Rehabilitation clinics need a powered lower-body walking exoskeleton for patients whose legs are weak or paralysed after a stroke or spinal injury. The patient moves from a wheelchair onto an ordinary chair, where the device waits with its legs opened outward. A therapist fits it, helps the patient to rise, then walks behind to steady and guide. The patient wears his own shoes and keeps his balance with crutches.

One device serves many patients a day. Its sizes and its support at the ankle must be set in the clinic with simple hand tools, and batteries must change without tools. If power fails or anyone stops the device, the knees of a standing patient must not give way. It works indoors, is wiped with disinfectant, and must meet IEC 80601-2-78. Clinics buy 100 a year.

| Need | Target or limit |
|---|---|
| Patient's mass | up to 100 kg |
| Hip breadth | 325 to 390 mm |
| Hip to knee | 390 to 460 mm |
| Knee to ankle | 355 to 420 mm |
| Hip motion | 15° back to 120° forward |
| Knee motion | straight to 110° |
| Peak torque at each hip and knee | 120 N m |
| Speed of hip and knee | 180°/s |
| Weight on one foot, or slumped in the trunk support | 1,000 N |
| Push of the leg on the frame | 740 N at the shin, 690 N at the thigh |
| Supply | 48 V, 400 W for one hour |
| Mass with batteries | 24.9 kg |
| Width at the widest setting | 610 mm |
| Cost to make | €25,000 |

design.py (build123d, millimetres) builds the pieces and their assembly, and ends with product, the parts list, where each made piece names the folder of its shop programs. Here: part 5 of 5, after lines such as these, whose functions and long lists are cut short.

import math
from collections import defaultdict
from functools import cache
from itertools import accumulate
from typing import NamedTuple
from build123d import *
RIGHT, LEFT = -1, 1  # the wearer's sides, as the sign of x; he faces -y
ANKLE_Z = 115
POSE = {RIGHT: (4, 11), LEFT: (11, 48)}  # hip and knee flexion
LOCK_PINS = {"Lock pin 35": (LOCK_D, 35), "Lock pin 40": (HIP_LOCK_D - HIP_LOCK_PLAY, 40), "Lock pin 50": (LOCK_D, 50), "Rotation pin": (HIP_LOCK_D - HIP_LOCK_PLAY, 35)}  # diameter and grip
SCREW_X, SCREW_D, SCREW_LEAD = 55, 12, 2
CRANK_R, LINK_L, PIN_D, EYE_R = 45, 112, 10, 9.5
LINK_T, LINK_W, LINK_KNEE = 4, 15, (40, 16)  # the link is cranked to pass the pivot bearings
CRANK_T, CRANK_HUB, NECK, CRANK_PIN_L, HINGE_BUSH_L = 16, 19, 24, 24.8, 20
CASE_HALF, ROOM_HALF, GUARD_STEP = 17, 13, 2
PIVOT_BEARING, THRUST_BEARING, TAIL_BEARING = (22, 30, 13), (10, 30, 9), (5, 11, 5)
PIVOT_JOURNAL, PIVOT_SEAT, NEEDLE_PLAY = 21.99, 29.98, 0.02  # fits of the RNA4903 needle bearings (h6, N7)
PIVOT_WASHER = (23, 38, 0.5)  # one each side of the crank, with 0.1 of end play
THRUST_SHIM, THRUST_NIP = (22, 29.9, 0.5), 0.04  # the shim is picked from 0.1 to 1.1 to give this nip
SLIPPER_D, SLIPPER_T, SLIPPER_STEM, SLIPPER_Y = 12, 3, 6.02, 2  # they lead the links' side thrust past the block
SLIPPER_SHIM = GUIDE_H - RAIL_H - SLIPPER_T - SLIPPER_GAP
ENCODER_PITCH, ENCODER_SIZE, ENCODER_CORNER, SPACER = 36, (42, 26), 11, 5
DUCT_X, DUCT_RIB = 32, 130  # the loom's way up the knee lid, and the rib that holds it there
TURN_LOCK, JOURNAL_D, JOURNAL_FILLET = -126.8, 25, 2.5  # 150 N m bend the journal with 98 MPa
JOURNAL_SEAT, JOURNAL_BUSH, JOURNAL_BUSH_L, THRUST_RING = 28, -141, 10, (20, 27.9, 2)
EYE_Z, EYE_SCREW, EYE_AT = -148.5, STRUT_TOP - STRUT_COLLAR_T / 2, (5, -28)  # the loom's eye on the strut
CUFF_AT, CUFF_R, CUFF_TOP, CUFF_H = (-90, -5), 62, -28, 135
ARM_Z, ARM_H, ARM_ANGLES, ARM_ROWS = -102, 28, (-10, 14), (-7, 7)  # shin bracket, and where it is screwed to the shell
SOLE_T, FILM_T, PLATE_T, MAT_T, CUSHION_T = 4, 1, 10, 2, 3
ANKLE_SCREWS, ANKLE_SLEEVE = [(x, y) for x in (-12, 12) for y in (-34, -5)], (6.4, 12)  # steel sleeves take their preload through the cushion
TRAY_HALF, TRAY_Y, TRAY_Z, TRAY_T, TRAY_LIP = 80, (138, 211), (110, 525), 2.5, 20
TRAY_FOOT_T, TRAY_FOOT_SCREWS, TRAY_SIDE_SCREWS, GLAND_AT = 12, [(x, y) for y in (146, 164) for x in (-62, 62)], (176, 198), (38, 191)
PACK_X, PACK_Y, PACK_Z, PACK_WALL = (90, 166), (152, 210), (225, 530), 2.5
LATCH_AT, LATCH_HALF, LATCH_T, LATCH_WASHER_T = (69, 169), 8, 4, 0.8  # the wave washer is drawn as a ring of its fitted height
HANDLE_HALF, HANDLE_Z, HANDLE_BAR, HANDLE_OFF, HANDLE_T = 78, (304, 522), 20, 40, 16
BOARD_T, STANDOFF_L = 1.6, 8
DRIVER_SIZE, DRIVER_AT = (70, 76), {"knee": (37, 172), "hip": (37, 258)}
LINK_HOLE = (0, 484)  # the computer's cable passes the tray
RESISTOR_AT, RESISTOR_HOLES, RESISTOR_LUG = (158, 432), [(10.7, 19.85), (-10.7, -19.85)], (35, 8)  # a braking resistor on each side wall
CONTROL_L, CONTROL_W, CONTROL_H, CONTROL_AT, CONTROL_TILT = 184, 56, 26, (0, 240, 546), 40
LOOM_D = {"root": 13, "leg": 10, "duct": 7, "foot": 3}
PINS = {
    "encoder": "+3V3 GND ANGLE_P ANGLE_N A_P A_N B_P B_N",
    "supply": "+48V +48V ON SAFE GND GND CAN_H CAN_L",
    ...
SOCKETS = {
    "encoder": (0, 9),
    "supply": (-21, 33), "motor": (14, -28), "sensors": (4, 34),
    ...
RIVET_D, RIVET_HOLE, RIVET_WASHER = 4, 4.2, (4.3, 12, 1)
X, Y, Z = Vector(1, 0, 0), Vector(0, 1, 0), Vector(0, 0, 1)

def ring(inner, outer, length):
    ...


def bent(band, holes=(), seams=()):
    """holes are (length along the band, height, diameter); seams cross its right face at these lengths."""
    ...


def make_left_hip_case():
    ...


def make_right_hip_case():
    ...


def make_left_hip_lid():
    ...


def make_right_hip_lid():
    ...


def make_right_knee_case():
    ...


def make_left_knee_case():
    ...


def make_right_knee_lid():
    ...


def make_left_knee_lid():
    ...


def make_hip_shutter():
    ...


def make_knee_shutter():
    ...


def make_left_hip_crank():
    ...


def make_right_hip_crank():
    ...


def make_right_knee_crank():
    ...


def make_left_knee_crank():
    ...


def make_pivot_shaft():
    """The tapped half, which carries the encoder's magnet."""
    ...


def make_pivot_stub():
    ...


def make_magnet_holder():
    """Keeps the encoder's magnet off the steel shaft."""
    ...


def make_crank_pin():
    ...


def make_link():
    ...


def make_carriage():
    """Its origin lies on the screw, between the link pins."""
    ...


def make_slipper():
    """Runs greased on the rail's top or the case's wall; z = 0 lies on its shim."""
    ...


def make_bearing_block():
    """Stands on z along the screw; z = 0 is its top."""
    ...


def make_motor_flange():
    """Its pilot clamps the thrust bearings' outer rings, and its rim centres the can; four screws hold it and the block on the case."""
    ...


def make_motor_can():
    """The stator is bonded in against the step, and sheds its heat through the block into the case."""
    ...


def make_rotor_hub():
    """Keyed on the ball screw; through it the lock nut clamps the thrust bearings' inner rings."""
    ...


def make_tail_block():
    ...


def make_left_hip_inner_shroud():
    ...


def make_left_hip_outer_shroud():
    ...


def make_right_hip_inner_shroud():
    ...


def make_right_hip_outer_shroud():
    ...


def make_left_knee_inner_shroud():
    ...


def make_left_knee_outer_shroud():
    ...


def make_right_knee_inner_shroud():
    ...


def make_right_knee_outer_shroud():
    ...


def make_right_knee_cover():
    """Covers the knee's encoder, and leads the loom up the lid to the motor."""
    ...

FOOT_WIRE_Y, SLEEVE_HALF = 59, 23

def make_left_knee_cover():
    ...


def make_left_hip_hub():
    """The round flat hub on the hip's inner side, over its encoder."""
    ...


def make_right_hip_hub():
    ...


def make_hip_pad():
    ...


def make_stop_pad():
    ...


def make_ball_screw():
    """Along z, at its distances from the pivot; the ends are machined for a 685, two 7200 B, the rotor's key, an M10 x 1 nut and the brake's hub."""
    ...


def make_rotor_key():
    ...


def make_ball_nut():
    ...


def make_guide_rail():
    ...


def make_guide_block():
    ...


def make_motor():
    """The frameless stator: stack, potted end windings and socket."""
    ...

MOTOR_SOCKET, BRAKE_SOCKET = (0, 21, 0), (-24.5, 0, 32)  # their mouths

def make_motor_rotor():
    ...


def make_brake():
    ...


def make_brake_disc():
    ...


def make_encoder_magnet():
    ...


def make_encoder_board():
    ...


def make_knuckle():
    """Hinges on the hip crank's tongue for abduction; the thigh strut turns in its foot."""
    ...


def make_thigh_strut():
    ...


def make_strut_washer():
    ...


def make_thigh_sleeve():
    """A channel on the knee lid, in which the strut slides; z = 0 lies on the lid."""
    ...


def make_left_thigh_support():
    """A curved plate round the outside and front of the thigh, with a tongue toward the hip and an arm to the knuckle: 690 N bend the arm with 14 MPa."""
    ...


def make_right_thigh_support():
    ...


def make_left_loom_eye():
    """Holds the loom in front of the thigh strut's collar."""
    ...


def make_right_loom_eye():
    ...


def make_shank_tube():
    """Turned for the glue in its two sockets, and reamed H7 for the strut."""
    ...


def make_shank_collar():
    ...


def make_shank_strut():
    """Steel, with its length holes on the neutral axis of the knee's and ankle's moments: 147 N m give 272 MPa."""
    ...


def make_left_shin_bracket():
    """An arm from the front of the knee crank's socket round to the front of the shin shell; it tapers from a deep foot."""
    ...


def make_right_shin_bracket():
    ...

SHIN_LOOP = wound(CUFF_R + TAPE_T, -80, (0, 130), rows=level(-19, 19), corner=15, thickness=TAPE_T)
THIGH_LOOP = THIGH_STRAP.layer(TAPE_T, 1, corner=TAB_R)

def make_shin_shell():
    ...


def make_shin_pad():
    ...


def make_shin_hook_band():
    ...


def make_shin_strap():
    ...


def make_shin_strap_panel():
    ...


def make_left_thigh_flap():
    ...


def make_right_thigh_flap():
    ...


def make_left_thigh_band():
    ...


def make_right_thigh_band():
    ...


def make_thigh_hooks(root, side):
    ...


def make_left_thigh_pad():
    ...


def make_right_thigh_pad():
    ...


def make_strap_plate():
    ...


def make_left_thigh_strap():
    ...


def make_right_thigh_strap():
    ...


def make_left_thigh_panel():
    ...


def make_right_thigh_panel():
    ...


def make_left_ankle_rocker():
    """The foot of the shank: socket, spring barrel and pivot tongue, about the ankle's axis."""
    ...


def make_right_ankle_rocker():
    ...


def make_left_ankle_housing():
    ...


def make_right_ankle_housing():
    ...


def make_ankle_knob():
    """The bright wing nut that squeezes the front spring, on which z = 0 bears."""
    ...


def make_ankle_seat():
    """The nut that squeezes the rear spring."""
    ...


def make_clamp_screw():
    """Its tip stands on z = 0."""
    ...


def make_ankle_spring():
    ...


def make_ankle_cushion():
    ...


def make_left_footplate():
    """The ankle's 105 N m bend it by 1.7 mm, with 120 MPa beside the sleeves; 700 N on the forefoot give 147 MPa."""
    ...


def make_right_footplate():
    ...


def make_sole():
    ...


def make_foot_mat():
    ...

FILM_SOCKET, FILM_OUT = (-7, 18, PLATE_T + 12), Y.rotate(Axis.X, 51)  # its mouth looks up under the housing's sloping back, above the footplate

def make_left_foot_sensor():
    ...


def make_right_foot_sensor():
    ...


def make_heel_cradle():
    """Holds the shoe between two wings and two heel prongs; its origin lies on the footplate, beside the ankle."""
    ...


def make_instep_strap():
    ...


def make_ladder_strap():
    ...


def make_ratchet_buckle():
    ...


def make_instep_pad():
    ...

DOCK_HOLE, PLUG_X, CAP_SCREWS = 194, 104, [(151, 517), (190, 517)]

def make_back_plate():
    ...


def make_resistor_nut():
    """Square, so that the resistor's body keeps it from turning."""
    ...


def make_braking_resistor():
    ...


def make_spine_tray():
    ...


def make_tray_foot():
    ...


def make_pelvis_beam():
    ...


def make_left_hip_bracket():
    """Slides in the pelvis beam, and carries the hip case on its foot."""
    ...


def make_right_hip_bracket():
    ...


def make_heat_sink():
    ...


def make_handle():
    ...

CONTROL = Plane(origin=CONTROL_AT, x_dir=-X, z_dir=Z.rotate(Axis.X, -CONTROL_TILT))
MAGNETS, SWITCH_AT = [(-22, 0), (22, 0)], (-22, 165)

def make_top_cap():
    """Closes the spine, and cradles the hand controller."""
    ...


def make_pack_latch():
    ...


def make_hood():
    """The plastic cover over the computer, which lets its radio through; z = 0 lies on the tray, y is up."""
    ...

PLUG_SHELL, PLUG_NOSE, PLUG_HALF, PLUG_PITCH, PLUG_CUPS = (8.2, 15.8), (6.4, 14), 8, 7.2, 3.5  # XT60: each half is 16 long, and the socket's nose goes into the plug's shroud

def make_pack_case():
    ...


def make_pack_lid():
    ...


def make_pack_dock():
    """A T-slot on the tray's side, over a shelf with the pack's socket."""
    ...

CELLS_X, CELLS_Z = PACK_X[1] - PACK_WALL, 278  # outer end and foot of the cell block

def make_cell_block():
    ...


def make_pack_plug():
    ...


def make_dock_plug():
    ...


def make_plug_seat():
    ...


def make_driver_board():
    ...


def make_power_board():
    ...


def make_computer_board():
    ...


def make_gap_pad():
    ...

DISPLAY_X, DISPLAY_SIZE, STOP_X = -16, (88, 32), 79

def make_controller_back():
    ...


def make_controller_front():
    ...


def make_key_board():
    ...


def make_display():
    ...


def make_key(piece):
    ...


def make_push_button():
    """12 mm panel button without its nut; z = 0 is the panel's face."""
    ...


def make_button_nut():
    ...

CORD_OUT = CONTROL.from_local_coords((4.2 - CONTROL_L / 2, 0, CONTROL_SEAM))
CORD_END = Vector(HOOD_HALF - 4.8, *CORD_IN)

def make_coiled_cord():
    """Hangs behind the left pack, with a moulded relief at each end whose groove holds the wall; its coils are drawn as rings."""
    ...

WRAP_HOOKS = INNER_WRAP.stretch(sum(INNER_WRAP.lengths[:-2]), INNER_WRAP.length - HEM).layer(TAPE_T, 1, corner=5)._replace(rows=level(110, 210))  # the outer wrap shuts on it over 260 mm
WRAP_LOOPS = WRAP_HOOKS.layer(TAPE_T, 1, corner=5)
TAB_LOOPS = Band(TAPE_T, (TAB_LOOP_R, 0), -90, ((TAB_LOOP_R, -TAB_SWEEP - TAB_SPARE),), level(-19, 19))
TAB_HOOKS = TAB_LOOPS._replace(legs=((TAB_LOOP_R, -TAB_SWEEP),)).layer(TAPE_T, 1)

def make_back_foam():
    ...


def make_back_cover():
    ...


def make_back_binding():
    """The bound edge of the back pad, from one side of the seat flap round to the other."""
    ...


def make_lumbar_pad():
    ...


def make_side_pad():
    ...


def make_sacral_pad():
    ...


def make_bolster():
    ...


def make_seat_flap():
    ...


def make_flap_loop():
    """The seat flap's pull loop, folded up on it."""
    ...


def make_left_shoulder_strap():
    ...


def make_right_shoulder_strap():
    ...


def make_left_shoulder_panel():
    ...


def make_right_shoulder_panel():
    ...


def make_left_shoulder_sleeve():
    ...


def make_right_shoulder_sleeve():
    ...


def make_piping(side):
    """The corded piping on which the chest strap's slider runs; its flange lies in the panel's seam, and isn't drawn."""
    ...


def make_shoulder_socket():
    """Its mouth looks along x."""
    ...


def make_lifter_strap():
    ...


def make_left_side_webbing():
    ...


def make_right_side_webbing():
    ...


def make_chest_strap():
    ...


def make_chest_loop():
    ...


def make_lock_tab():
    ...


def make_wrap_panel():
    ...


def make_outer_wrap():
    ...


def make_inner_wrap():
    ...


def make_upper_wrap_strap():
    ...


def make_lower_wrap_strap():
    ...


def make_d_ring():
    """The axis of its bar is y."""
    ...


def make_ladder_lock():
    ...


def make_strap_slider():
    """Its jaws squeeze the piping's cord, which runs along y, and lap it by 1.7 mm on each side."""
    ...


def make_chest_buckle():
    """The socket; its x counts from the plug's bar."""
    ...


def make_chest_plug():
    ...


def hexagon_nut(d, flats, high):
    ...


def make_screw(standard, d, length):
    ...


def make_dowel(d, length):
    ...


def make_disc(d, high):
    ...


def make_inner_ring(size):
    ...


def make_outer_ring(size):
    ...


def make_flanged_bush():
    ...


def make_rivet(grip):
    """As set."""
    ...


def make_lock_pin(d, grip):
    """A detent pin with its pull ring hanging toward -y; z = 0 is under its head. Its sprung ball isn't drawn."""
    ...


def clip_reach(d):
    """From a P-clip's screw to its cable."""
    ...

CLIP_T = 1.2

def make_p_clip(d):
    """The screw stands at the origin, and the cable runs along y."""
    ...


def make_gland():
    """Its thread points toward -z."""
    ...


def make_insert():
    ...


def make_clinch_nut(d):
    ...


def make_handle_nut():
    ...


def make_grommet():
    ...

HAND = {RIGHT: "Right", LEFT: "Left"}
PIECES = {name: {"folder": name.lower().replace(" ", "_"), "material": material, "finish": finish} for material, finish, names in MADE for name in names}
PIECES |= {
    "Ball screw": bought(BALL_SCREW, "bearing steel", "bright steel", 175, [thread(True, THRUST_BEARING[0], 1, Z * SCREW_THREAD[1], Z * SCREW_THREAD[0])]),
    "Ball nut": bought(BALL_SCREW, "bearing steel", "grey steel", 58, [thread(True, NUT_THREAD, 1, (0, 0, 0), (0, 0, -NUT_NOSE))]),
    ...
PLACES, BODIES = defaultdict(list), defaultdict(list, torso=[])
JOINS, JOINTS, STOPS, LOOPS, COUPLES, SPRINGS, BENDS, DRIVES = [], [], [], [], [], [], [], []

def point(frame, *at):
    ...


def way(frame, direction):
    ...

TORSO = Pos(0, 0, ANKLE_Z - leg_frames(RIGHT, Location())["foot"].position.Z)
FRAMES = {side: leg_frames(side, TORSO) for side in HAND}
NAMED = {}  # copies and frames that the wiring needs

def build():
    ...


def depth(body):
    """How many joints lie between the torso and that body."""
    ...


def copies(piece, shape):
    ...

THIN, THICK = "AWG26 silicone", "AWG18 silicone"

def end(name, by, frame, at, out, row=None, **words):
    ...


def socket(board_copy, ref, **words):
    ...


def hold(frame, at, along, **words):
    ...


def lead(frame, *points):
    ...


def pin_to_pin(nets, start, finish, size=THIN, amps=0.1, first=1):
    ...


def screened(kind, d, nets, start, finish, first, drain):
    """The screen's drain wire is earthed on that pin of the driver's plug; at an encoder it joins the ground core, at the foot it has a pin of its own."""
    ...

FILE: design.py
def loom(side):
    """From the two drivers of a side to both drives and the foot. It is laid and tested on the leg; its four plugs then pass the split gland's hole."""
    hand, leg, frames, last = HAND[side], HAND[side].lower(), FRAMES[side], NAMED["legs on"]

    def torso(*points):
        return lead(TORSO, *[(side * x, y, z) for x, y, z in points])

    def drive(kind, *points):
        """Points on the loom's side of a drive."""
        return lead(frames[kind], *[(x, y, -side * z) for x, y, z in points])

    def clip(name, size):
        d = LOOM_D[size]
        return hold(NAMED[hand, name][1], (clip_reach(d), 0, d / 2 + CLIP_T), Y, by=NAMED[hand, name][0])

    def sleeved(*via):
        return {"via": list(via), "cover": "braid"}

    def twisted(*via):
        """A motor's three phases; they are twisted before they go into the braid."""
        return {"via": list(via), "cover": "twisted"}

    ends = {"foot": end(NAMED[hand, "foot sensor"], "M5 4", frames["foot"] * Pos(0, 0, SOLE_T - ANKLE_Z), (side * FILM_SOCKET[0], *FILM_SOCKET[1:]), FILM_OUT)}
    wires = []
    cables = [screened("3x0.05", LOOM_D["foot"], "+3V3 TOE HEEL", "knee inputs", "foot", 13, 18)]
    for kind in ("hip", "knee"):
        name = f"{leg} {kind}"
        ends[f"{kind} bridge"], ends[f"{kind} inputs"] = (socket(NAMED[name, "driver"], ref, after=last, keyed="by length and label") for ref in ("J2", "J3"))
        ends[f"{kind} motor"] = end(NAMED[name, "motor"][0], "MR30", NAMED[name, "motor"][1], MOTOR_SOCKET, -Z, X)
        ends[f"{kind} brake"] = end(NAMED[name, "brake"][0], "JST PH 2", NAMED[name, "brake"][1], BRAKE_SOCKET, -Z, Y)
        ends[f"{kind} rotor"], ends[f"{kind} joint"] = (socket(NAMED[name, which], "J1") for which in ("motor encoder", "joint encoder"))
        wires += pin_to_pin("U V W", f"{kind} bridge", f"{kind} motor", THICK, 5)
        wires += pin_to_pin("BRAKE_FEED BRAKE", f"{kind} bridge", f"{kind} brake", amps=0.13, first=4)
        cables.append(screened("4x2x0.05", 3.7, "+3V3 GND MOTOR_P>ANGLE_P MOTOR_N>ANGLE_N A_P A_N B_P B_N", f"{kind} inputs", f"{kind} rotor jacket", 1, 16))
        cables.append(screened("2x2x0.05", 3, "+3V3 GND JOINT_P>ANGLE_P JOINT_N>ANGLE_N", f"{kind} inputs", f"{kind} joint" + " jacket" * (kind == "hip"), 9, 17))
    for kind, plug, body, (x, y, z), cores in (("hip", "rotor", "hip case", (SCREW_X, 304, 28), 8), ("knee", "rotor", "thigh", (SCREW_X, 304, 28), 8), ("hip", "joint", "hip case", (18, 44, CASE_HALF + 1.8), 4)):
        name = f"{kind} {plug}"  # the jacket ends before the last bend to the plug
        ends[f"{name} jacket"] = hold(frames[kind], (x, y, -side * z), Y, by="strip", body=f"{leg} {body}")
        wires += pin_to_pin(" ".join(PINS["encoder"].split()[:cores]), f"{name} jacket", name, "0.05 mm2", 0.03)
    holds = {
        "upper fork": hold(TORSO, (side * GLAND_AT[0], 149, 205), Z, after=last),
        "lower fork": hold(TORSO, (side * GLAND_AT[0], 170, 165), Z - Y * 0.6, after=last),
        "gland": hold(TORSO, (side * GLAND_AT[0], GLAND_AT[1], TRAY_Z[0] - 18), Z, by=NAMED["glands"][side]),
        "slide": clip("slide", "root"),
        "hip fork": hold(TORSO, (side * 163, 173, 111), Z - Y * 0.6),
        "hip case": hold(frames["hip"], (18, 62, -side * (CASE_HALF + 1.6)), Y, by="tape", on=f"{hand} hip case-1"),
        "duct": hold(frames["knee"], (DUCT_X, DUCT_RIB, -side * (CASE_HALF + LOOM_D["duct"] / 2)), Y, by=NAMED[hand, "cover"]),
        "flange": clip("flange", "leg"),
        "eye": hold(frames["thigh"], (side * EYE_AT[0], EYE_AT[1], EYE_Z), Z, by=NAMED[hand, "eye"]),
        "saddle": hold(frames["knee"], (DUCT_X, 41, -side * (CASE_HALF + LOOM_D["leg"] / 2)), Y, by=NAMED[hand, "cover"]),
        "knee shroud": hold(frames["knee"], (38, 196, -side * (CASE_HALF + LOOM_D["duct"] / 2)), Y, by="tape", on=f"{hand} knee lid-1"),
        "foot saddle": hold(frames["knee"], (-19, FOOT_WIRE_Y, -side * (CASE_HALF + LOOM_D["foot"] / 2)), X, by=NAMED[hand, "cover"]),
        "collar": clip("collar", "foot"),
        "heel": clip("heel", "foot"),
    }
    runs = [
        ["hip inputs", 115, "upper fork"],
        ["hip bridge", 47, "upper fork", 46, "lower fork"],
        ["knee inputs", 55, "lower fork"],
        ["knee bridge", 40, "lower fork"],
        sleeved("lower fork", 80, "gland", 225, *torso((55, 192, 35), (100, 190, 15), (146, 183, 35)), "slide", 24, "hip fork", 80, *torso((170, 142, 120)), "flange"),
        twisted("hip fork", 60, *drive("hip", (58, 198, 27)), "hip motor"),
        ["hip fork", 167, *drive("hip", (48, 196, 27), (38, 226, 22), (35, 262, 20), (31, 288, 9)), "hip brake"],
        ["hip fork", 152, *drive("hip", (52, 196, 28), (45, 214, 22), (52, 240, 28.5), (SCREW_X, 275, 28.7)), "hip rotor jacket", 30, "hip rotor"],
        ["flange", 95, *torso((177, 72, 90), (180, 60, 66)), "hip case", 18.1, "hip joint jacket", 40, *drive("hip", (16, 32, 22)), "hip joint"],
        sleeved("flange", 350, *torso((180, 30, 78), (190, -30, 42)), *lead(frames["thigh"], (side * -4, -46, -20), (side * 4, -38, -85)), "eye"),
        sleeved("eye", 380, *drive("knee", (30, 230, 40), (70, 120, 36), (98, 45, 28), (75, 2, 24), (42, 8, 22)), "saddle"),
        ["saddle", 97, *drive("knee", (26, 60, 27), (10, 58, 27), (1, 40, 24)), "knee joint"],
        ["saddle", 91, "duct", 67, "knee shroud"],
        twisted("knee shroud", 33, "knee motor"),
        ["knee shroud", 122, *drive("knee", (38, 226, 22), (35, 262, 20), (31, 288, 9)), "knee brake"],
        ["knee shroud", 114, *drive("knee", (44, 218, 24), (53, 242, 28.5), (SCREW_X, 275, 28.7)), "knee rotor jacket", 30, "knee rotor"],
        ["saddle", 70, *drive("knee", (20, 60, 20)), "foot saddle", 295, *drive("knee", (-42, 42, 26)), *lead(frames["tube"], (side * 28, 34, -20), (side * 22, 34, -95), (side * -10, 28, -165)), "collar"],
        ["collar", 268, *lead(frames["tube"], (side * -14, 42, -268), (side * -8, 92, -345)), "heel", 72, *lead(frames["foot"], (-side * 7, 55, -45)), "foot"],
    ]
    return {"name": f"{hand} loom", "after": NAMED[hand, "leg built"], "ends": ends, "holds": holds, "runs": runs, "wires": wires, "cables": cables}


def plain(name, after, start, finish, via, wires, wall=None, **words):
    """A harness with two ends; wall: where it is taped to the tray."""
    holds = {"wall": hold(TORSO, wall, Z, by="tape", on="Spine tray-1")} if wall else {}
    return {"name": name, "after": after, "ends": {"a": start, "b": finish}, "holds": holds, "runs": [{"via": ["a", *via, "b"], **words}], "wires": wires}

def harnesses():
    power, computer, keys, cord, control = "Power board-1", "Computer board-1", "Key board-1", "Coiled cord-1", TORSO * Location(CONTROL)
    found = [loom(side) for side in HAND]
    for k, (side, hand) in enumerate(HAND.items()):
        frame, plug, cells = NAMED[hand, "pack"]
        poles, heat = (("GND", "black"), (f"PACK_{hand[0]}", "red")), f"HEAT_{hand[0]}"
        wires = [[net, f"a.{pin}", f"b.{pin}", f"AWG16 silicone {colour}", 10] for pin, (net, colour) in zip((1, 3), poles)] + [[heat, "a.2", "b.2", f"{THIN} white", 0.01]]
        found.append(plain(f"{hand} pack leads", cells, end(cells, "lead", frame, (PLUG_X + 36, 0, CELLS_Z - 6), -Z, Y), end(plug, "solder", frame, (PLUG_X, 0, PACK_Z[0] + 2 * PLUG_HALF + PLUG_CUPS), Z, Y, pitch=PLUG_PITCH / 2), [75], wires))
        ends = {"a": end(f"Dock plug-{k + 1}", "lead", frame, (PLUG_X, 0, PACK_Z[0] - PLUG_HALF), -Z, Y, pitch=PLUG_PITCH / 2)}
        ends |= {name: socket(power, f"J{first + k}", keyed="only its own side's is within reach") for name, first in (("b", 1), ("heat", 11))}
        holds = {"wall": hold(TORSO, (side * 74.4, 152, 270), Z, by="tape", on="Spine tray-1"), "fork": hold(TORSO, (side * 60, 158, 330), Z)}
        runs = [{"via": ["a", 125, *lead(frame, (TRAY_HALF, 0, DOCK_HOLE), (66, -14, 210)), "wall", 63, "fork"], "cover": "twisted"}, ["fork", 52, "b"], ["fork", 65, "heat"]]
        wires = [[net, f"a.{2 * n - 1}", f"b.{n}", f"AWG16 silicone {colour}", 10] for n, (net, colour) in enumerate(poles, 1)] + [[heat, "a.2", "heat.1", f"{THIN} white", 0.01]]
        found.append({"name": f"{hand} dock leads", "after": "@tray", "ends": ends, "holds": holds, "runs": runs, "wires": wires})
        resistor, wall = NAMED[hand, "resistor"]
        lugs = {lug: end(resistor, "solder", wall, (0, y * (RESISTOR_LUG[0] - 2), RESISTOR_LUG[1] + 1), Z) for lug, y in (("lower", -1), ("upper", 1))}
        wires = [[f"+48V_{hand[0]}", "a.1", "lower.1", f"{THICK} red", 3], [f"DUMP_{hand[0]}", "a.2", "upper.1", f"{THICK} white", 3]]
        found.append({"name": f"{hand} resistor leads", "after": "@tray", "ends": {"a": socket(power, f"J{9 + k}", keyed="both are alike"), **lugs}, "runs": [["a", 80, "lower"], ["a", 125, "upper"]], "wires": wires})
        for n, kind in enumerate(("hip", "knee")):
            x, z = side * DRIVER_AT[kind][0] + SOCKETS["supply"][0], DRIVER_AT[kind][1] + SOCKETS["supply"][1]
            wires = pin_to_pin(PINS["supply"].replace("+48V", f"+48V_{hand[0]}_{kind.upper()}>+48V"), "a", "b")
            for pin, colour in ((0, "red"), (1, "red"), (4, "black"), (5, "black")):
                wires[pin][3:] = f"AWG20 silicone {colour}", 2.5
            outlet, inlet = socket(power, f"J{3 + 2 * k + n}", keyed="all four outlets are alike"), socket(NAMED[f"{hand.lower()} {kind}", "driver"], "J1", keyed="black housing")
            via = [115, "wall", 95 + 15 * side] if n else [100 - 12 * side, *lead(TORSO, (side * SOCKETS[kind][0], 165, 335), (x, 165, z + 18))]
            found.append(plain(f"{hand} {kind} supply", "@tray", outlet, inlet, via, wires, (side * 74.9, 166, 270) if n else None, cover="ties"))
    link = pin_to_pin(PINS["link"], "a", "b", "AWG28 flex", 0.4)
    return found + [
        plain("Computer link", "@tray", socket(power, "J7"), socket(computer, "J1"), [110, *lead(TORSO, (0, 180, 450), (0, 184, 478), (0, TRAY_Y[1], LINK_HOLE[1]))], link),
        plain("Power button leads", "@top cap", end("Power button-1", "lead", TORSO, (*SWITCH_AT, PACK_Z[1] - 16), -Z, X), socket(power, "J8"), [105], pin_to_pin("BUTTON ON", "a", "b", amps=0.4)),
        plain("Cord to key board", cord, end(cord, "lead", TORSO, CORD_OUT, -X, Y), socket(keys, "J1"), [29], pin_to_pin(PINS["cord"], "a", "b", "0.14 mm2")),
        plain("Cord to computer", "@controller", end(cord, "lead", TORSO, CORD_END, -X, Y), socket(computer, "J2"), [42], pin_to_pin(PINS["cord"], "a", "b", "0.14 mm2")),
        plain("Stop button leads", cord, socket(keys, "J2"), end("Stop button-1", "lead", control, (STOP_X, 0, CONTROL_H - 16), -Z, X), [44, *lead(control, (74, -14, 11), (80, -7, 4))], pin_to_pin("+12V STOP", "a", "b", "AWG28 flex")),
    ]


if __name__ == "__main__":
    order = build()
    assembly = Compound(children=[
        *copies("Pelvis beam", make_pelvis_beam()),  # Pelvis beam
        *copies("Tray foot", make_tray_foot()),  # Tray foot
        *copies("Button screw M6x20", make_screw("ISO7380", 6, 20)),  # Button screw M6x20
        *copies("Spine tray", make_spine_tray()),  # Spine tray
        *copies("Standoff", ring(3, 4.2, STANDOFF_L)),  # Standoff
        *copies("Clinch nut M4", make_clinch_nut(4)),  # Clinch nut M4
        *copies("Clinch nut M3", make_clinch_nut(3)),  # Clinch nut M3
        *copies("Grommet", make_grommet()),  # Grommet
        *copies("Heat sink", make_heat_sink()),  # Heat sink
        *copies("Button screw M4x8", make_screw("ISO7380", 4, 8)),  # Button screw M4x8
        *copies("Gap pad", make_gap_pad()),  # Gap pad
        *copies("Driver board", make_driver_board()),  # Driver board
        *copies("Power board", make_power_board()),  # Power board
        *copies("Button screw M3x6", make_screw("ISO7380", 3, 6)),  # Button screw M3x6
        *copies("Braking resistor", make_braking_resistor()),  # Braking resistor
        *copies("Button screw M3x10", make_screw("ISO7380", 3, 10)),  # Button screw M3x10
        *copies("Resistor nut", make_resistor_nut()),  # Resistor nut
        *copies("Computer board", make_computer_board()),  # Computer board
        *copies("Handle spacer", ring(6.4, 16, HANDLE_OFF)),  # Handle spacer
        *copies("Handle", make_handle()),  # Handle
        *copies("Cap screw M6x60", make_screw("ISO4762", 6, 60)),  # Cap screw M6x60
        *copies("Handle nut", make_handle_nut()),  # Handle nut
        *copies("Pack dock", make_pack_dock()),  # Pack dock
        *copies("Countersunk screw M4x10", make_screw("ISO10642", 4, 10)),  # Countersunk screw M4x10
        *copies("Plug seat", make_plug_seat()),  # Plug seat
        *copies("Dock plug", make_dock_plug()),  # Dock plug
        *copies("Button screw M4x10", make_screw("ISO7380", 4, 10)),  # Button screw M4x10
        *copies("Right hip case", make_right_hip_case()),  # Right hip case
        *copies("Pivot bearing", ring(PIVOT_BEARING[0] + NEEDLE_PLAY, *PIVOT_BEARING[1:])),  # Pivot bearing
        *copies("Dowel 6x16", make_dowel(6, 16)),  # Dowel 6x16
        *copies("Stop pad", make_stop_pad()),  # Stop pad
        *copies("Pivot washer", ring(*PIVOT_WASHER)),  # Pivot washer
        *copies("Right hip crank", make_right_hip_crank()),  # Right hip crank
        *copies("Pivot shaft", make_pivot_shaft()),  # Pivot shaft
        *copies("Pivot stub", make_pivot_stub()),  # Pivot stub
        *copies("Crank pin", make_crank_pin()),  # Crank pin
        *copies("Cap screw M8x25", make_screw("ISO4762", 8, 25)),  # Cap screw M8x25
        *copies("Hip shutter", make_hip_shutter()),  # Hip shutter
        *copies("Magnet holder", make_magnet_holder()),  # Magnet holder
        *copies("Encoder magnet", make_encoder_magnet()),  # Encoder magnet
        *copies("Hinge bush", ring(PIN_D + 0.03, PIN_D + 2, HINGE_BUSH_L)),  # Hinge bush
        *copies("Carriage", make_carriage()),  # Carriage
        *copies("Slipper shim", ring(6.1, SLIPPER_D, SLIPPER_SHIM)),  # Slipper shim
        *copies("Slipper", make_slipper()),  # Slipper
        *copies("Guide rail", make_guide_rail()),  # Guide rail
        *copies("Guide block", make_guide_block()),  # Guide block
        *copies("Ball screw", make_ball_screw()),  # Ball screw
        *copies("Ball nut", make_ball_nut()),  # Ball nut
        *copies("Set screw M4x6", make_screw("ISO4026", 4, 6)),  # Set screw M4x6
        *copies("Bearing block", make_bearing_block()),  # Bearing block
        *copies("Thrust bearing inner", make_inner_ring(THRUST_BEARING)),  # Thrust bearing inner
        *copies("Thrust bearing outer", make_outer_ring(THRUST_BEARING)),  # Thrust bearing outer
        *copies("Tail bearing inner", make_inner_ring(TAIL_BEARING)),  # Tail bearing inner
        *copies("Tail bearing outer", make_outer_ring(TAIL_BEARING)),  # Tail bearing outer
        *copies("Tail block", make_tail_block()),  # Tail block
        *copies("Link", make_link()),  # Link
        *copies("Link bush", ring(PIN_D + 0.03, PIN_D + 2, LINK_T)),  # Link bush
        *copies("Cap screw M4x22", make_screw("ISO4762", 4, 22)),  # Cap screw M4x22
        *copies("Thrust shim", ring(*THRUST_SHIM)),  # Thrust shim
        *copies("Motor flange", make_motor_flange()),  # Motor flange
        *copies("Cap screw M4x40", make_screw("ISO4762", 4, 40)),  # Cap screw M4x40
        *copies("Rotor key", make_rotor_key()),  # Rotor key
        *copies("Motor can", make_motor_can()),  # Motor can
        *copies("Motor", make_motor()),  # Motor
        *copies("Motor rotor", make_motor_rotor()),  # Motor rotor
        *copies("Rotor hub", make_rotor_hub()),  # Rotor hub
        *copies("Lock nut", hexagon_nut(THRUST_BEARING[0], 16, 5)),  # Lock nut
        *copies("Encoder board", make_encoder_board()),  # Encoder board
        *copies("Button screw M3x20", make_screw("ISO7380", 3, 20)),  # Button screw M3x20
        *copies("Right hip lid", make_right_hip_lid()),  # Right hip lid
        *copies("Countersunk screw M4x12", make_screw("ISO10642", 4, 12)),  # Countersunk screw M4x12
        *copies("Countersunk screw M2x8", make_screw("ISO10642", 2, 8)),  # Countersunk screw M2x8
        *copies("Short spacer", ring(3.2, 5, SPACER)),  # Short spacer
        *copies("Button screw M3x12", make_screw("ISO7380", 3, 12)),  # Button screw M3x12
        *copies("Dowel 5x35", make_dowel(5, 35)),  # Dowel 5x35
        *copies("Right hip bracket", make_right_hip_bracket()),  # Right hip bracket
        *copies("Countersunk screw M4x45", make_screw("ISO10642", 4, 45)),  # Countersunk screw M4x45
        *copies("Right knee case", make_right_knee_case()),  # Right knee case
        *copies("Right knee crank", make_right_knee_crank()),  # Right knee crank
        *copies("Knee shutter", make_knee_shutter()),  # Knee shutter
        *copies("Brake", make_brake()),  # Brake
        *copies("Brake disc", make_brake_disc()),  # Brake disc
        *copies("Cap screw M3x40", make_screw("ISO4762", 3, 40)),  # Cap screw M3x40
        *copies("Right knee lid", make_right_knee_lid()),  # Right knee lid
        *copies("Thigh sleeve", make_thigh_sleeve()),  # Thigh sleeve
        *copies("Cap screw M4x20", make_screw("ISO4762", 4, 20)),  # Cap screw M4x20
        *copies("Shank tube", make_shank_tube()),  # Shank tube
        *copies("Dowel 4x28", make_dowel(4, 28)),  # Dowel 4x28
        *copies("Shank collar", make_shank_collar()),  # Shank collar
        *copies("Shin shell", make_shin_shell()),  # Shin shell
        *copies("Right shin bracket", make_right_shin_bracket()),  # Right shin bracket
        *copies("Button screw M5x10", make_screw("ISO7380", 5, 10)),  # Button screw M5x10
        *copies("Shin hook band", make_shin_hook_band()),  # Shin hook band
        *copies("Shin loop tape", bent(SHIN_LOOP)),  # Shin loop tape
        *copies("Shin strap", make_shin_strap()),  # Shin strap
        *copies("Shin strap panel", make_shin_strap_panel()),  # Shin strap panel
        *copies("Strap plate", make_strap_plate()),  # Strap plate
        *copies("Rivet 4x7.5", make_rivet(7.5)),  # Rivet 4x7.5
        *copies("Shin pad", make_shin_pad()),  # Shin pad
        *copies("Cap screw M6x25", make_screw("ISO4762", 6, 25)),  # Cap screw M6x25
        *copies("Right ankle rocker", make_right_ankle_rocker()),  # Right ankle rocker
        *copies("Shank strut", make_shank_strut()),  # Shank strut
        *copies("Dowel 4x26", make_dowel(4, 26)),  # Dowel 4x26
        *copies("Ankle spring", make_ankle_spring()),  # Ankle spring
        *copies("Ankle seat", make_ankle_seat()),  # Ankle seat
        *copies("Clamp screw", make_clamp_screw()),  # Clamp screw
        *copies("Right footplate", make_right_footplate()),  # Right footplate
        *copies("Ankle cushion", make_ankle_cushion()),  # Ankle cushion
        *copies("Ankle sleeve", ring(*ANKLE_SLEEVE, CUSHION_T)),  # Ankle sleeve
        *copies("Right ankle housing", make_right_ankle_housing()),  # Right ankle housing
        *copies("Countersunk screw M6x25", make_screw("ISO10642", 6, 25)),  # Countersunk screw M6x25
        *copies("Right foot sensor", make_right_foot_sensor()),  # Right foot sensor
        *copies("Foot mat", make_foot_mat()),  # Foot mat
        *copies("Sole", make_sole()),  # Sole
        *copies("Instep strap", make_instep_strap()),  # Instep strap
        *copies("Ratchet buckle", make_ratchet_buckle()),  # Ratchet buckle
        *copies("Rivet washer", ring(*RIVET_WASHER)),  # Rivet washer
        *copies("Rivet 4x4", make_rivet(4)),  # Rivet 4x4
        *copies("Instep pad", make_instep_pad()),  # Instep pad
        *copies("Heel cradle", make_heel_cradle()),  # Heel cradle
        *copies("Ladder strap", make_ladder_strap()),  # Ladder strap
        *copies("Rivet 4x6", make_rivet(6)),  # Rivet 4x6
        *copies("Countersunk screw M4x8", make_screw("ISO10642", 4, 8)),  # Countersunk screw M4x8
        *copies("Threaded rod M8x100", make_screw("ROD", 8, 100)),  # Threaded rod M8x100
        *copies("Ankle knob", make_ankle_knob()),  # Ankle knob
        *copies("Dowel 10x40", make_dowel(10, 40)),  # Dowel 10x40
        *copies("Set screw M6x12", make_screw("ISO4026", 6, 12)),  # Set screw M6x12
        *copies("Lock pin 35", make_lock_pin(*LOCK_PINS["Lock pin 35"])),  # Lock pin 35
        *copies("Knuckle", make_knuckle()),  # Knuckle
        *copies("Strut bush", make_flanged_bush()),  # Strut bush
        *copies("Thrust ring", ring(*THRUST_RING)),  # Thrust ring
        *copies("Journal bush", ring(JOURNAL_D, JOURNAL_SEAT, JOURNAL_BUSH_L)),  # Journal bush
        *copies("Dowel 6x14", make_dowel(6, 14)),  # Dowel 6x14
        *copies("Thigh strut", make_thigh_strut()),  # Thigh strut
        *copies("Strut washer", make_strut_washer()),  # Strut washer
        *copies("Countersunk screw M5x10", make_screw("ISO10642", 5, 10)),  # Countersunk screw M5x10
        *copies("Rotation pin", make_lock_pin(*LOCK_PINS["Rotation pin"])),  # Rotation pin
        *copies("Dowel 8x40", make_dowel(8, 40)),  # Dowel 8x40
        *copies("Set screw M6x10", make_screw("ISO4026", 6, 10)),  # Set screw M6x10
        *copies("Lock pin 50", make_lock_pin(*LOCK_PINS["Lock pin 50"])),  # Lock pin 50
        *copies("Lock pin 40", make_lock_pin(*LOCK_PINS["Lock pin 40"])),  # Lock pin 40
        *copies("Loom clip", make_p_clip(LOOM_D["root"])),  # Loom clip
        *copies("Leg clip", make_p_clip(LOOM_D["leg"])),  # Leg clip
        *copies("Foot clip", make_p_clip(LOOM_D["foot"])),  # Foot clip
        *copies("Button screw M3x8", make_screw("ISO7380", 3, 8)),  # Button screw M3x8
        *copies("Right knee cover", make_right_knee_cover()),  # Right knee cover
        *copies("Button screw M3x16", make_screw("ISO7380", 3, 16)),  # Button screw M3x16
        *copies("Right hip hub", make_right_hip_hub()),  # Right hip hub
        *copies("Hip pad", make_hip_pad()),  # Hip pad
        *copies("Right hip inner shroud", make_right_hip_inner_shroud()),  # Right hip inner shroud
        *copies("Right hip outer shroud", make_right_hip_outer_shroud()),  # Right hip outer shroud
        *copies("Tapping screw 2.9x13", make_screw("TAPPING", 2.9, 13)),  # Tapping screw 2.9x13
        *copies("Right knee inner shroud", make_right_knee_inner_shroud()),  # Right knee inner shroud
        *copies("Right knee outer shroud", make_right_knee_outer_shroud()),  # Right knee outer shroud
        *copies("Right loom eye", make_right_loom_eye()),  # Right loom eye
        *copies("Right thigh support", make_right_thigh_support()),  # Right thigh support
        *copies("Right thigh flap", make_right_thigh_flap()),  # Right thigh flap
        *copies("Right thigh band", make_right_thigh_band()),  # Right thigh band
        *copies("Right flap hook tape", make_thigh_hooks("flap", RIGHT)),  # Right flap hook tape
        *copies("Right band hook tape", make_thigh_hooks("band", RIGHT)),  # Right band hook tape
        *copies("Right thigh loop tape", bent(THIGH_LOOP.flipped())),  # Right thigh loop tape
        *copies("Right thigh strap", make_right_thigh_strap()),  # Right thigh strap
        *copies("Right thigh panel", make_right_thigh_panel()),  # Right thigh panel
        *copies("Button screw M5x20", make_screw("ISO7380", 5, 20)),  # Button screw M5x20
        *copies("Right thigh pad", make_right_thigh_pad()),  # Right thigh pad
        *copies("Slide washer", ring(8.4, 16, 1.6)),  # Slide washer
        *copies("Button screw M8x35", make_screw("ISO7380", 8, 35)),  # Button screw M8x35
        *copies("Left hip case", make_left_hip_case()),  # Left hip case
        *copies("Left hip crank", make_left_hip_crank()),  # Left hip crank
        *copies("Left hip lid", make_left_hip_lid()),  # Left hip lid
        *copies("Left hip bracket", make_left_hip_bracket()),  # Left hip bracket
        *copies("Left knee case", make_left_knee_case()),  # Left knee case
        *copies("Left knee crank", make_left_knee_crank()),  # Left knee crank
        *copies("Left knee lid", make_left_knee_lid()),  # Left knee lid
        *copies("Left shin bracket", make_left_shin_bracket()),  # Left shin bracket
        *copies("Left ankle rocker", make_left_ankle_rocker()),  # Left ankle rocker
        *copies("Left footplate", make_left_footplate()),  # Left footplate
        *copies("Left ankle housing", make_left_ankle_housing()),  # Left ankle housing
        *copies("Left foot sensor", make_left_foot_sensor()),  # Left foot sensor
        *copies("Left knee cover", make_left_knee_cover()),  # Left knee cover
        *copies("Left hip hub", make_left_hip_hub()),  # Left hip hub
        *copies("Left hip inner shroud", make_left_hip_inner_shroud()),  # Left hip inner shroud
        *copies("Left hip outer shroud", make_left_hip_outer_shroud()),  # Left hip outer shroud
        *copies("Left knee inner shroud", make_left_knee_inner_shroud()),  # Left knee inner shroud
        *copies("Left knee outer shroud", make_left_knee_outer_shroud()),  # Left knee outer shroud
        *copies("Left loom eye", make_left_loom_eye()),  # Left loom eye
        *copies("Left thigh support", make_left_thigh_support()),  # Left thigh support
        *copies("Left thigh flap", make_left_thigh_flap()),  # Left thigh flap
        *copies("Left thigh band", make_left_thigh_band()),  # Left thigh band
        *copies("Left flap hook tape", make_thigh_hooks("flap", LEFT)),  # Left flap hook tape
        *copies("Left band hook tape", make_thigh_hooks("band", LEFT)),  # Left band hook tape
        *copies("Left thigh loop tape", bent(THIGH_LOOP)),  # Left thigh loop tape
        *copies("Left thigh strap", make_left_thigh_strap()),  # Left thigh strap
        *copies("Left thigh panel", make_left_thigh_panel()),  # Left thigh panel
        *copies("Left thigh pad", make_left_thigh_pad()),  # Left thigh pad
        *copies("Gland", make_gland()),  # Gland
        *copies("Top cap", make_top_cap()),  # Top cap
        *copies("Cradle magnet", make_disc(12, 3)),  # Cradle magnet
        *copies("Latch insert", make_insert()),  # Latch insert
        *copies("Power button", make_push_button()),  # Power button
        *copies("Button nut", make_button_nut()),  # Button nut
        *copies("Tapping screw 2.9x9.5", make_screw("TAPPING", 2.9, 9.5)),  # Tapping screw 2.9x9.5
        *copies("Back plate", make_back_plate()),  # Back plate
        *copies("Button screw M5x16", make_screw("ISO7380", 5, 16)),  # Button screw M5x16
        *copies("Pack case", make_pack_case()),  # Pack case
        *copies("Cell block", make_cell_block()),  # Cell block
        *copies("Pack lid", make_pack_lid()),  # Pack lid
        *copies("Pack plug", make_pack_plug()),  # Pack plug
        *copies("Pack latch", make_pack_latch()),  # Pack latch
        *copies("Latch washer", ring(4.3, 9, LATCH_WASHER_T)),  # Latch washer
        *copies("Button screw M4x12", make_screw("ISO7380", 4, 12)),  # Button screw M4x12
        *copies("Controller back", make_controller_back()),  # Controller back
        *copies("Key board", make_key_board()),  # Key board
        *copies("Display", make_display()),  # Display
        *copies("Grey key", make_key("Grey key")),  # Grey key
        *copies("Round key", make_key("Round key")),  # Round key
        *copies("Orange key", make_key("Orange key")),  # Orange key
        *copies("Green key", make_key("Green key")),  # Green key
        *copies("Coiled cord", make_coiled_cord()),  # Coiled cord
        *copies("Controller front", make_controller_front()),  # Controller front
        *copies("Stop button", make_push_button()),  # Stop button
        *copies("Hood", make_hood()),  # Hood
        *copies("Back foam", make_back_foam()),  # Back foam
        *copies("Back cover", make_back_cover()),  # Back cover
        *copies("Seat flap", make_seat_flap()),  # Seat flap
        *copies("Flap loop", make_flap_loop()),  # Flap loop
        *copies("Back binding", make_back_binding()),  # Back binding
        *copies("Sacral pad", make_sacral_pad()),  # Sacral pad
        *copies("Lumbar pad", make_lumbar_pad()),  # Lumbar pad
        *copies("Bolster", make_bolster()),  # Bolster
        *copies("Side pad", make_side_pad()),  # Side pad
        *copies("Right shoulder strap", make_right_shoulder_strap()),  # Right shoulder strap
        *copies("Right shoulder panel", make_right_shoulder_panel()),  # Right shoulder panel
        *copies("Right shoulder sleeve", make_right_shoulder_sleeve()),  # Right shoulder sleeve
        *copies("Right piping", make_piping(RIGHT)),  # Right piping
        *copies("Shoulder socket", make_shoulder_socket()),  # Shoulder socket
        *copies("Strap slider", make_strap_slider()),  # Strap slider
        *copies("Ladder lock", make_ladder_lock()),  # Ladder lock
        *copies("Lock tab", make_lock_tab()),  # Lock tab
        *copies("Lifter strap", make_lifter_strap()),  # Lifter strap
        *copies("Right side webbing", make_right_side_webbing()),  # Right side webbing
        *copies("Left shoulder strap", make_left_shoulder_strap()),  # Left shoulder strap
        *copies("Left shoulder panel", make_left_shoulder_panel()),  # Left shoulder panel
        *copies("Left shoulder sleeve", make_left_shoulder_sleeve()),  # Left shoulder sleeve
        *copies("Left piping", make_piping(LEFT)),  # Left piping
        *copies("Left side webbing", make_left_side_webbing()),  # Left side webbing
        *copies("Chest plug", make_chest_plug()),  # Chest plug
        *copies("Chest buckle", make_chest_buckle()),  # Chest buckle
        *copies("Chest strap", make_chest_strap()),  # Chest strap
        *copies("Chest loop", make_chest_loop()),  # Chest loop
        *copies("Inner wrap", make_inner_wrap()),  # Inner wrap
        *copies("Wrap hook tape", bent(WRAP_HOOKS)),  # Wrap hook tape
        *copies("Wrap loop tape", bent(WRAP_LOOPS)),  # Wrap loop tape
        *copies("Outer wrap", make_outer_wrap()),  # Outer wrap
        *copies("Wrap panel", make_wrap_panel()),  # Wrap panel
        *copies("D-ring", make_d_ring()),  # D-ring
        *copies("Tab loop tape", bent(TAB_LOOPS)),  # Tab loop tape
        *copies("Tab hook tape", bent(TAB_HOOKS)),  # Tab hook tape
        *copies("Upper wrap strap", make_upper_wrap_strap()),  # Upper wrap strap
        *copies("Lower wrap strap", make_lower_wrap_strap()),  # Lower wrap strap
    ])

    def stance(right, left, seconds):
        """Hip, knee and ankle flexion of each leg."""
        angles = [(f"{HAND[side].lower()} {name}", angle - drawn) for side, leg in zip(HAND, (right, left)) for name, angle, drawn in zip(("hip", "knee", "ankle"), leg, (*POSE[side], 0))]
        return {"move": dict(angles), "seconds": seconds}

    gait = [(-10, 6, 9), (-16, 34, 0), (*POSE[LEFT], 0), (30, 34, 0), (20, 14, -9), (*POSE[RIGHT], 0)]

    product = {
        "name": "Powered gait exoskeleton",
        "yearly": 100,
        "pieces": PIECES,
        "bodies": dict(BODIES),
        "joins": JOINS,
        "joints": sorted(JOINTS, key=lambda j: depth(j["moves"])),
        "stops": STOPS,
        "loops": LOOPS,
        "couples": COUPLES,
        "springs": SPRINGS,
        "bends": BENDS,
        "drives": DRIVES,
        "harnesses": harnesses(),
        "order": order,
        "balances": True,
        "show": [
            *[stance(phase, gait[k - len(gait) // 2], 0.6) for k, phase in enumerate(gait)],
            stance(gait[-1], (92, 112, 0), 1.2),
            stance(gait[-1], gait[2], 1.2),
        ],
        "carries": [{"on": [name], "newtons": 1000} for name in ("Foot mat-1", "Back plate-1")],  # a 100 kg wearer, on his standing foot or slumped in the harness
        "spec": {"grams": 24900, "volts": 48, "watts": 400, "run_hours": 1, "loads": [
            *[{"joint": drive["joint"], "newton_metres": drive["peak"]} for drive in DRIVES],
            {"on": "Shin shell-1", "newtons": 740, "way": way(FRAMES[RIGHT]["shank"], -Y), "at": point(FRAMES[RIGHT]["shank"], -CUFF_AT[0], CUFF_AT[1] - CUFF_R, ARM_Z)},  # the cuffs at peak torque
            {"on": "Right thigh support-1", "newtons": 690, "way": way(FRAMES[RIGHT]["thigh"], Y)},
        ]},
    }
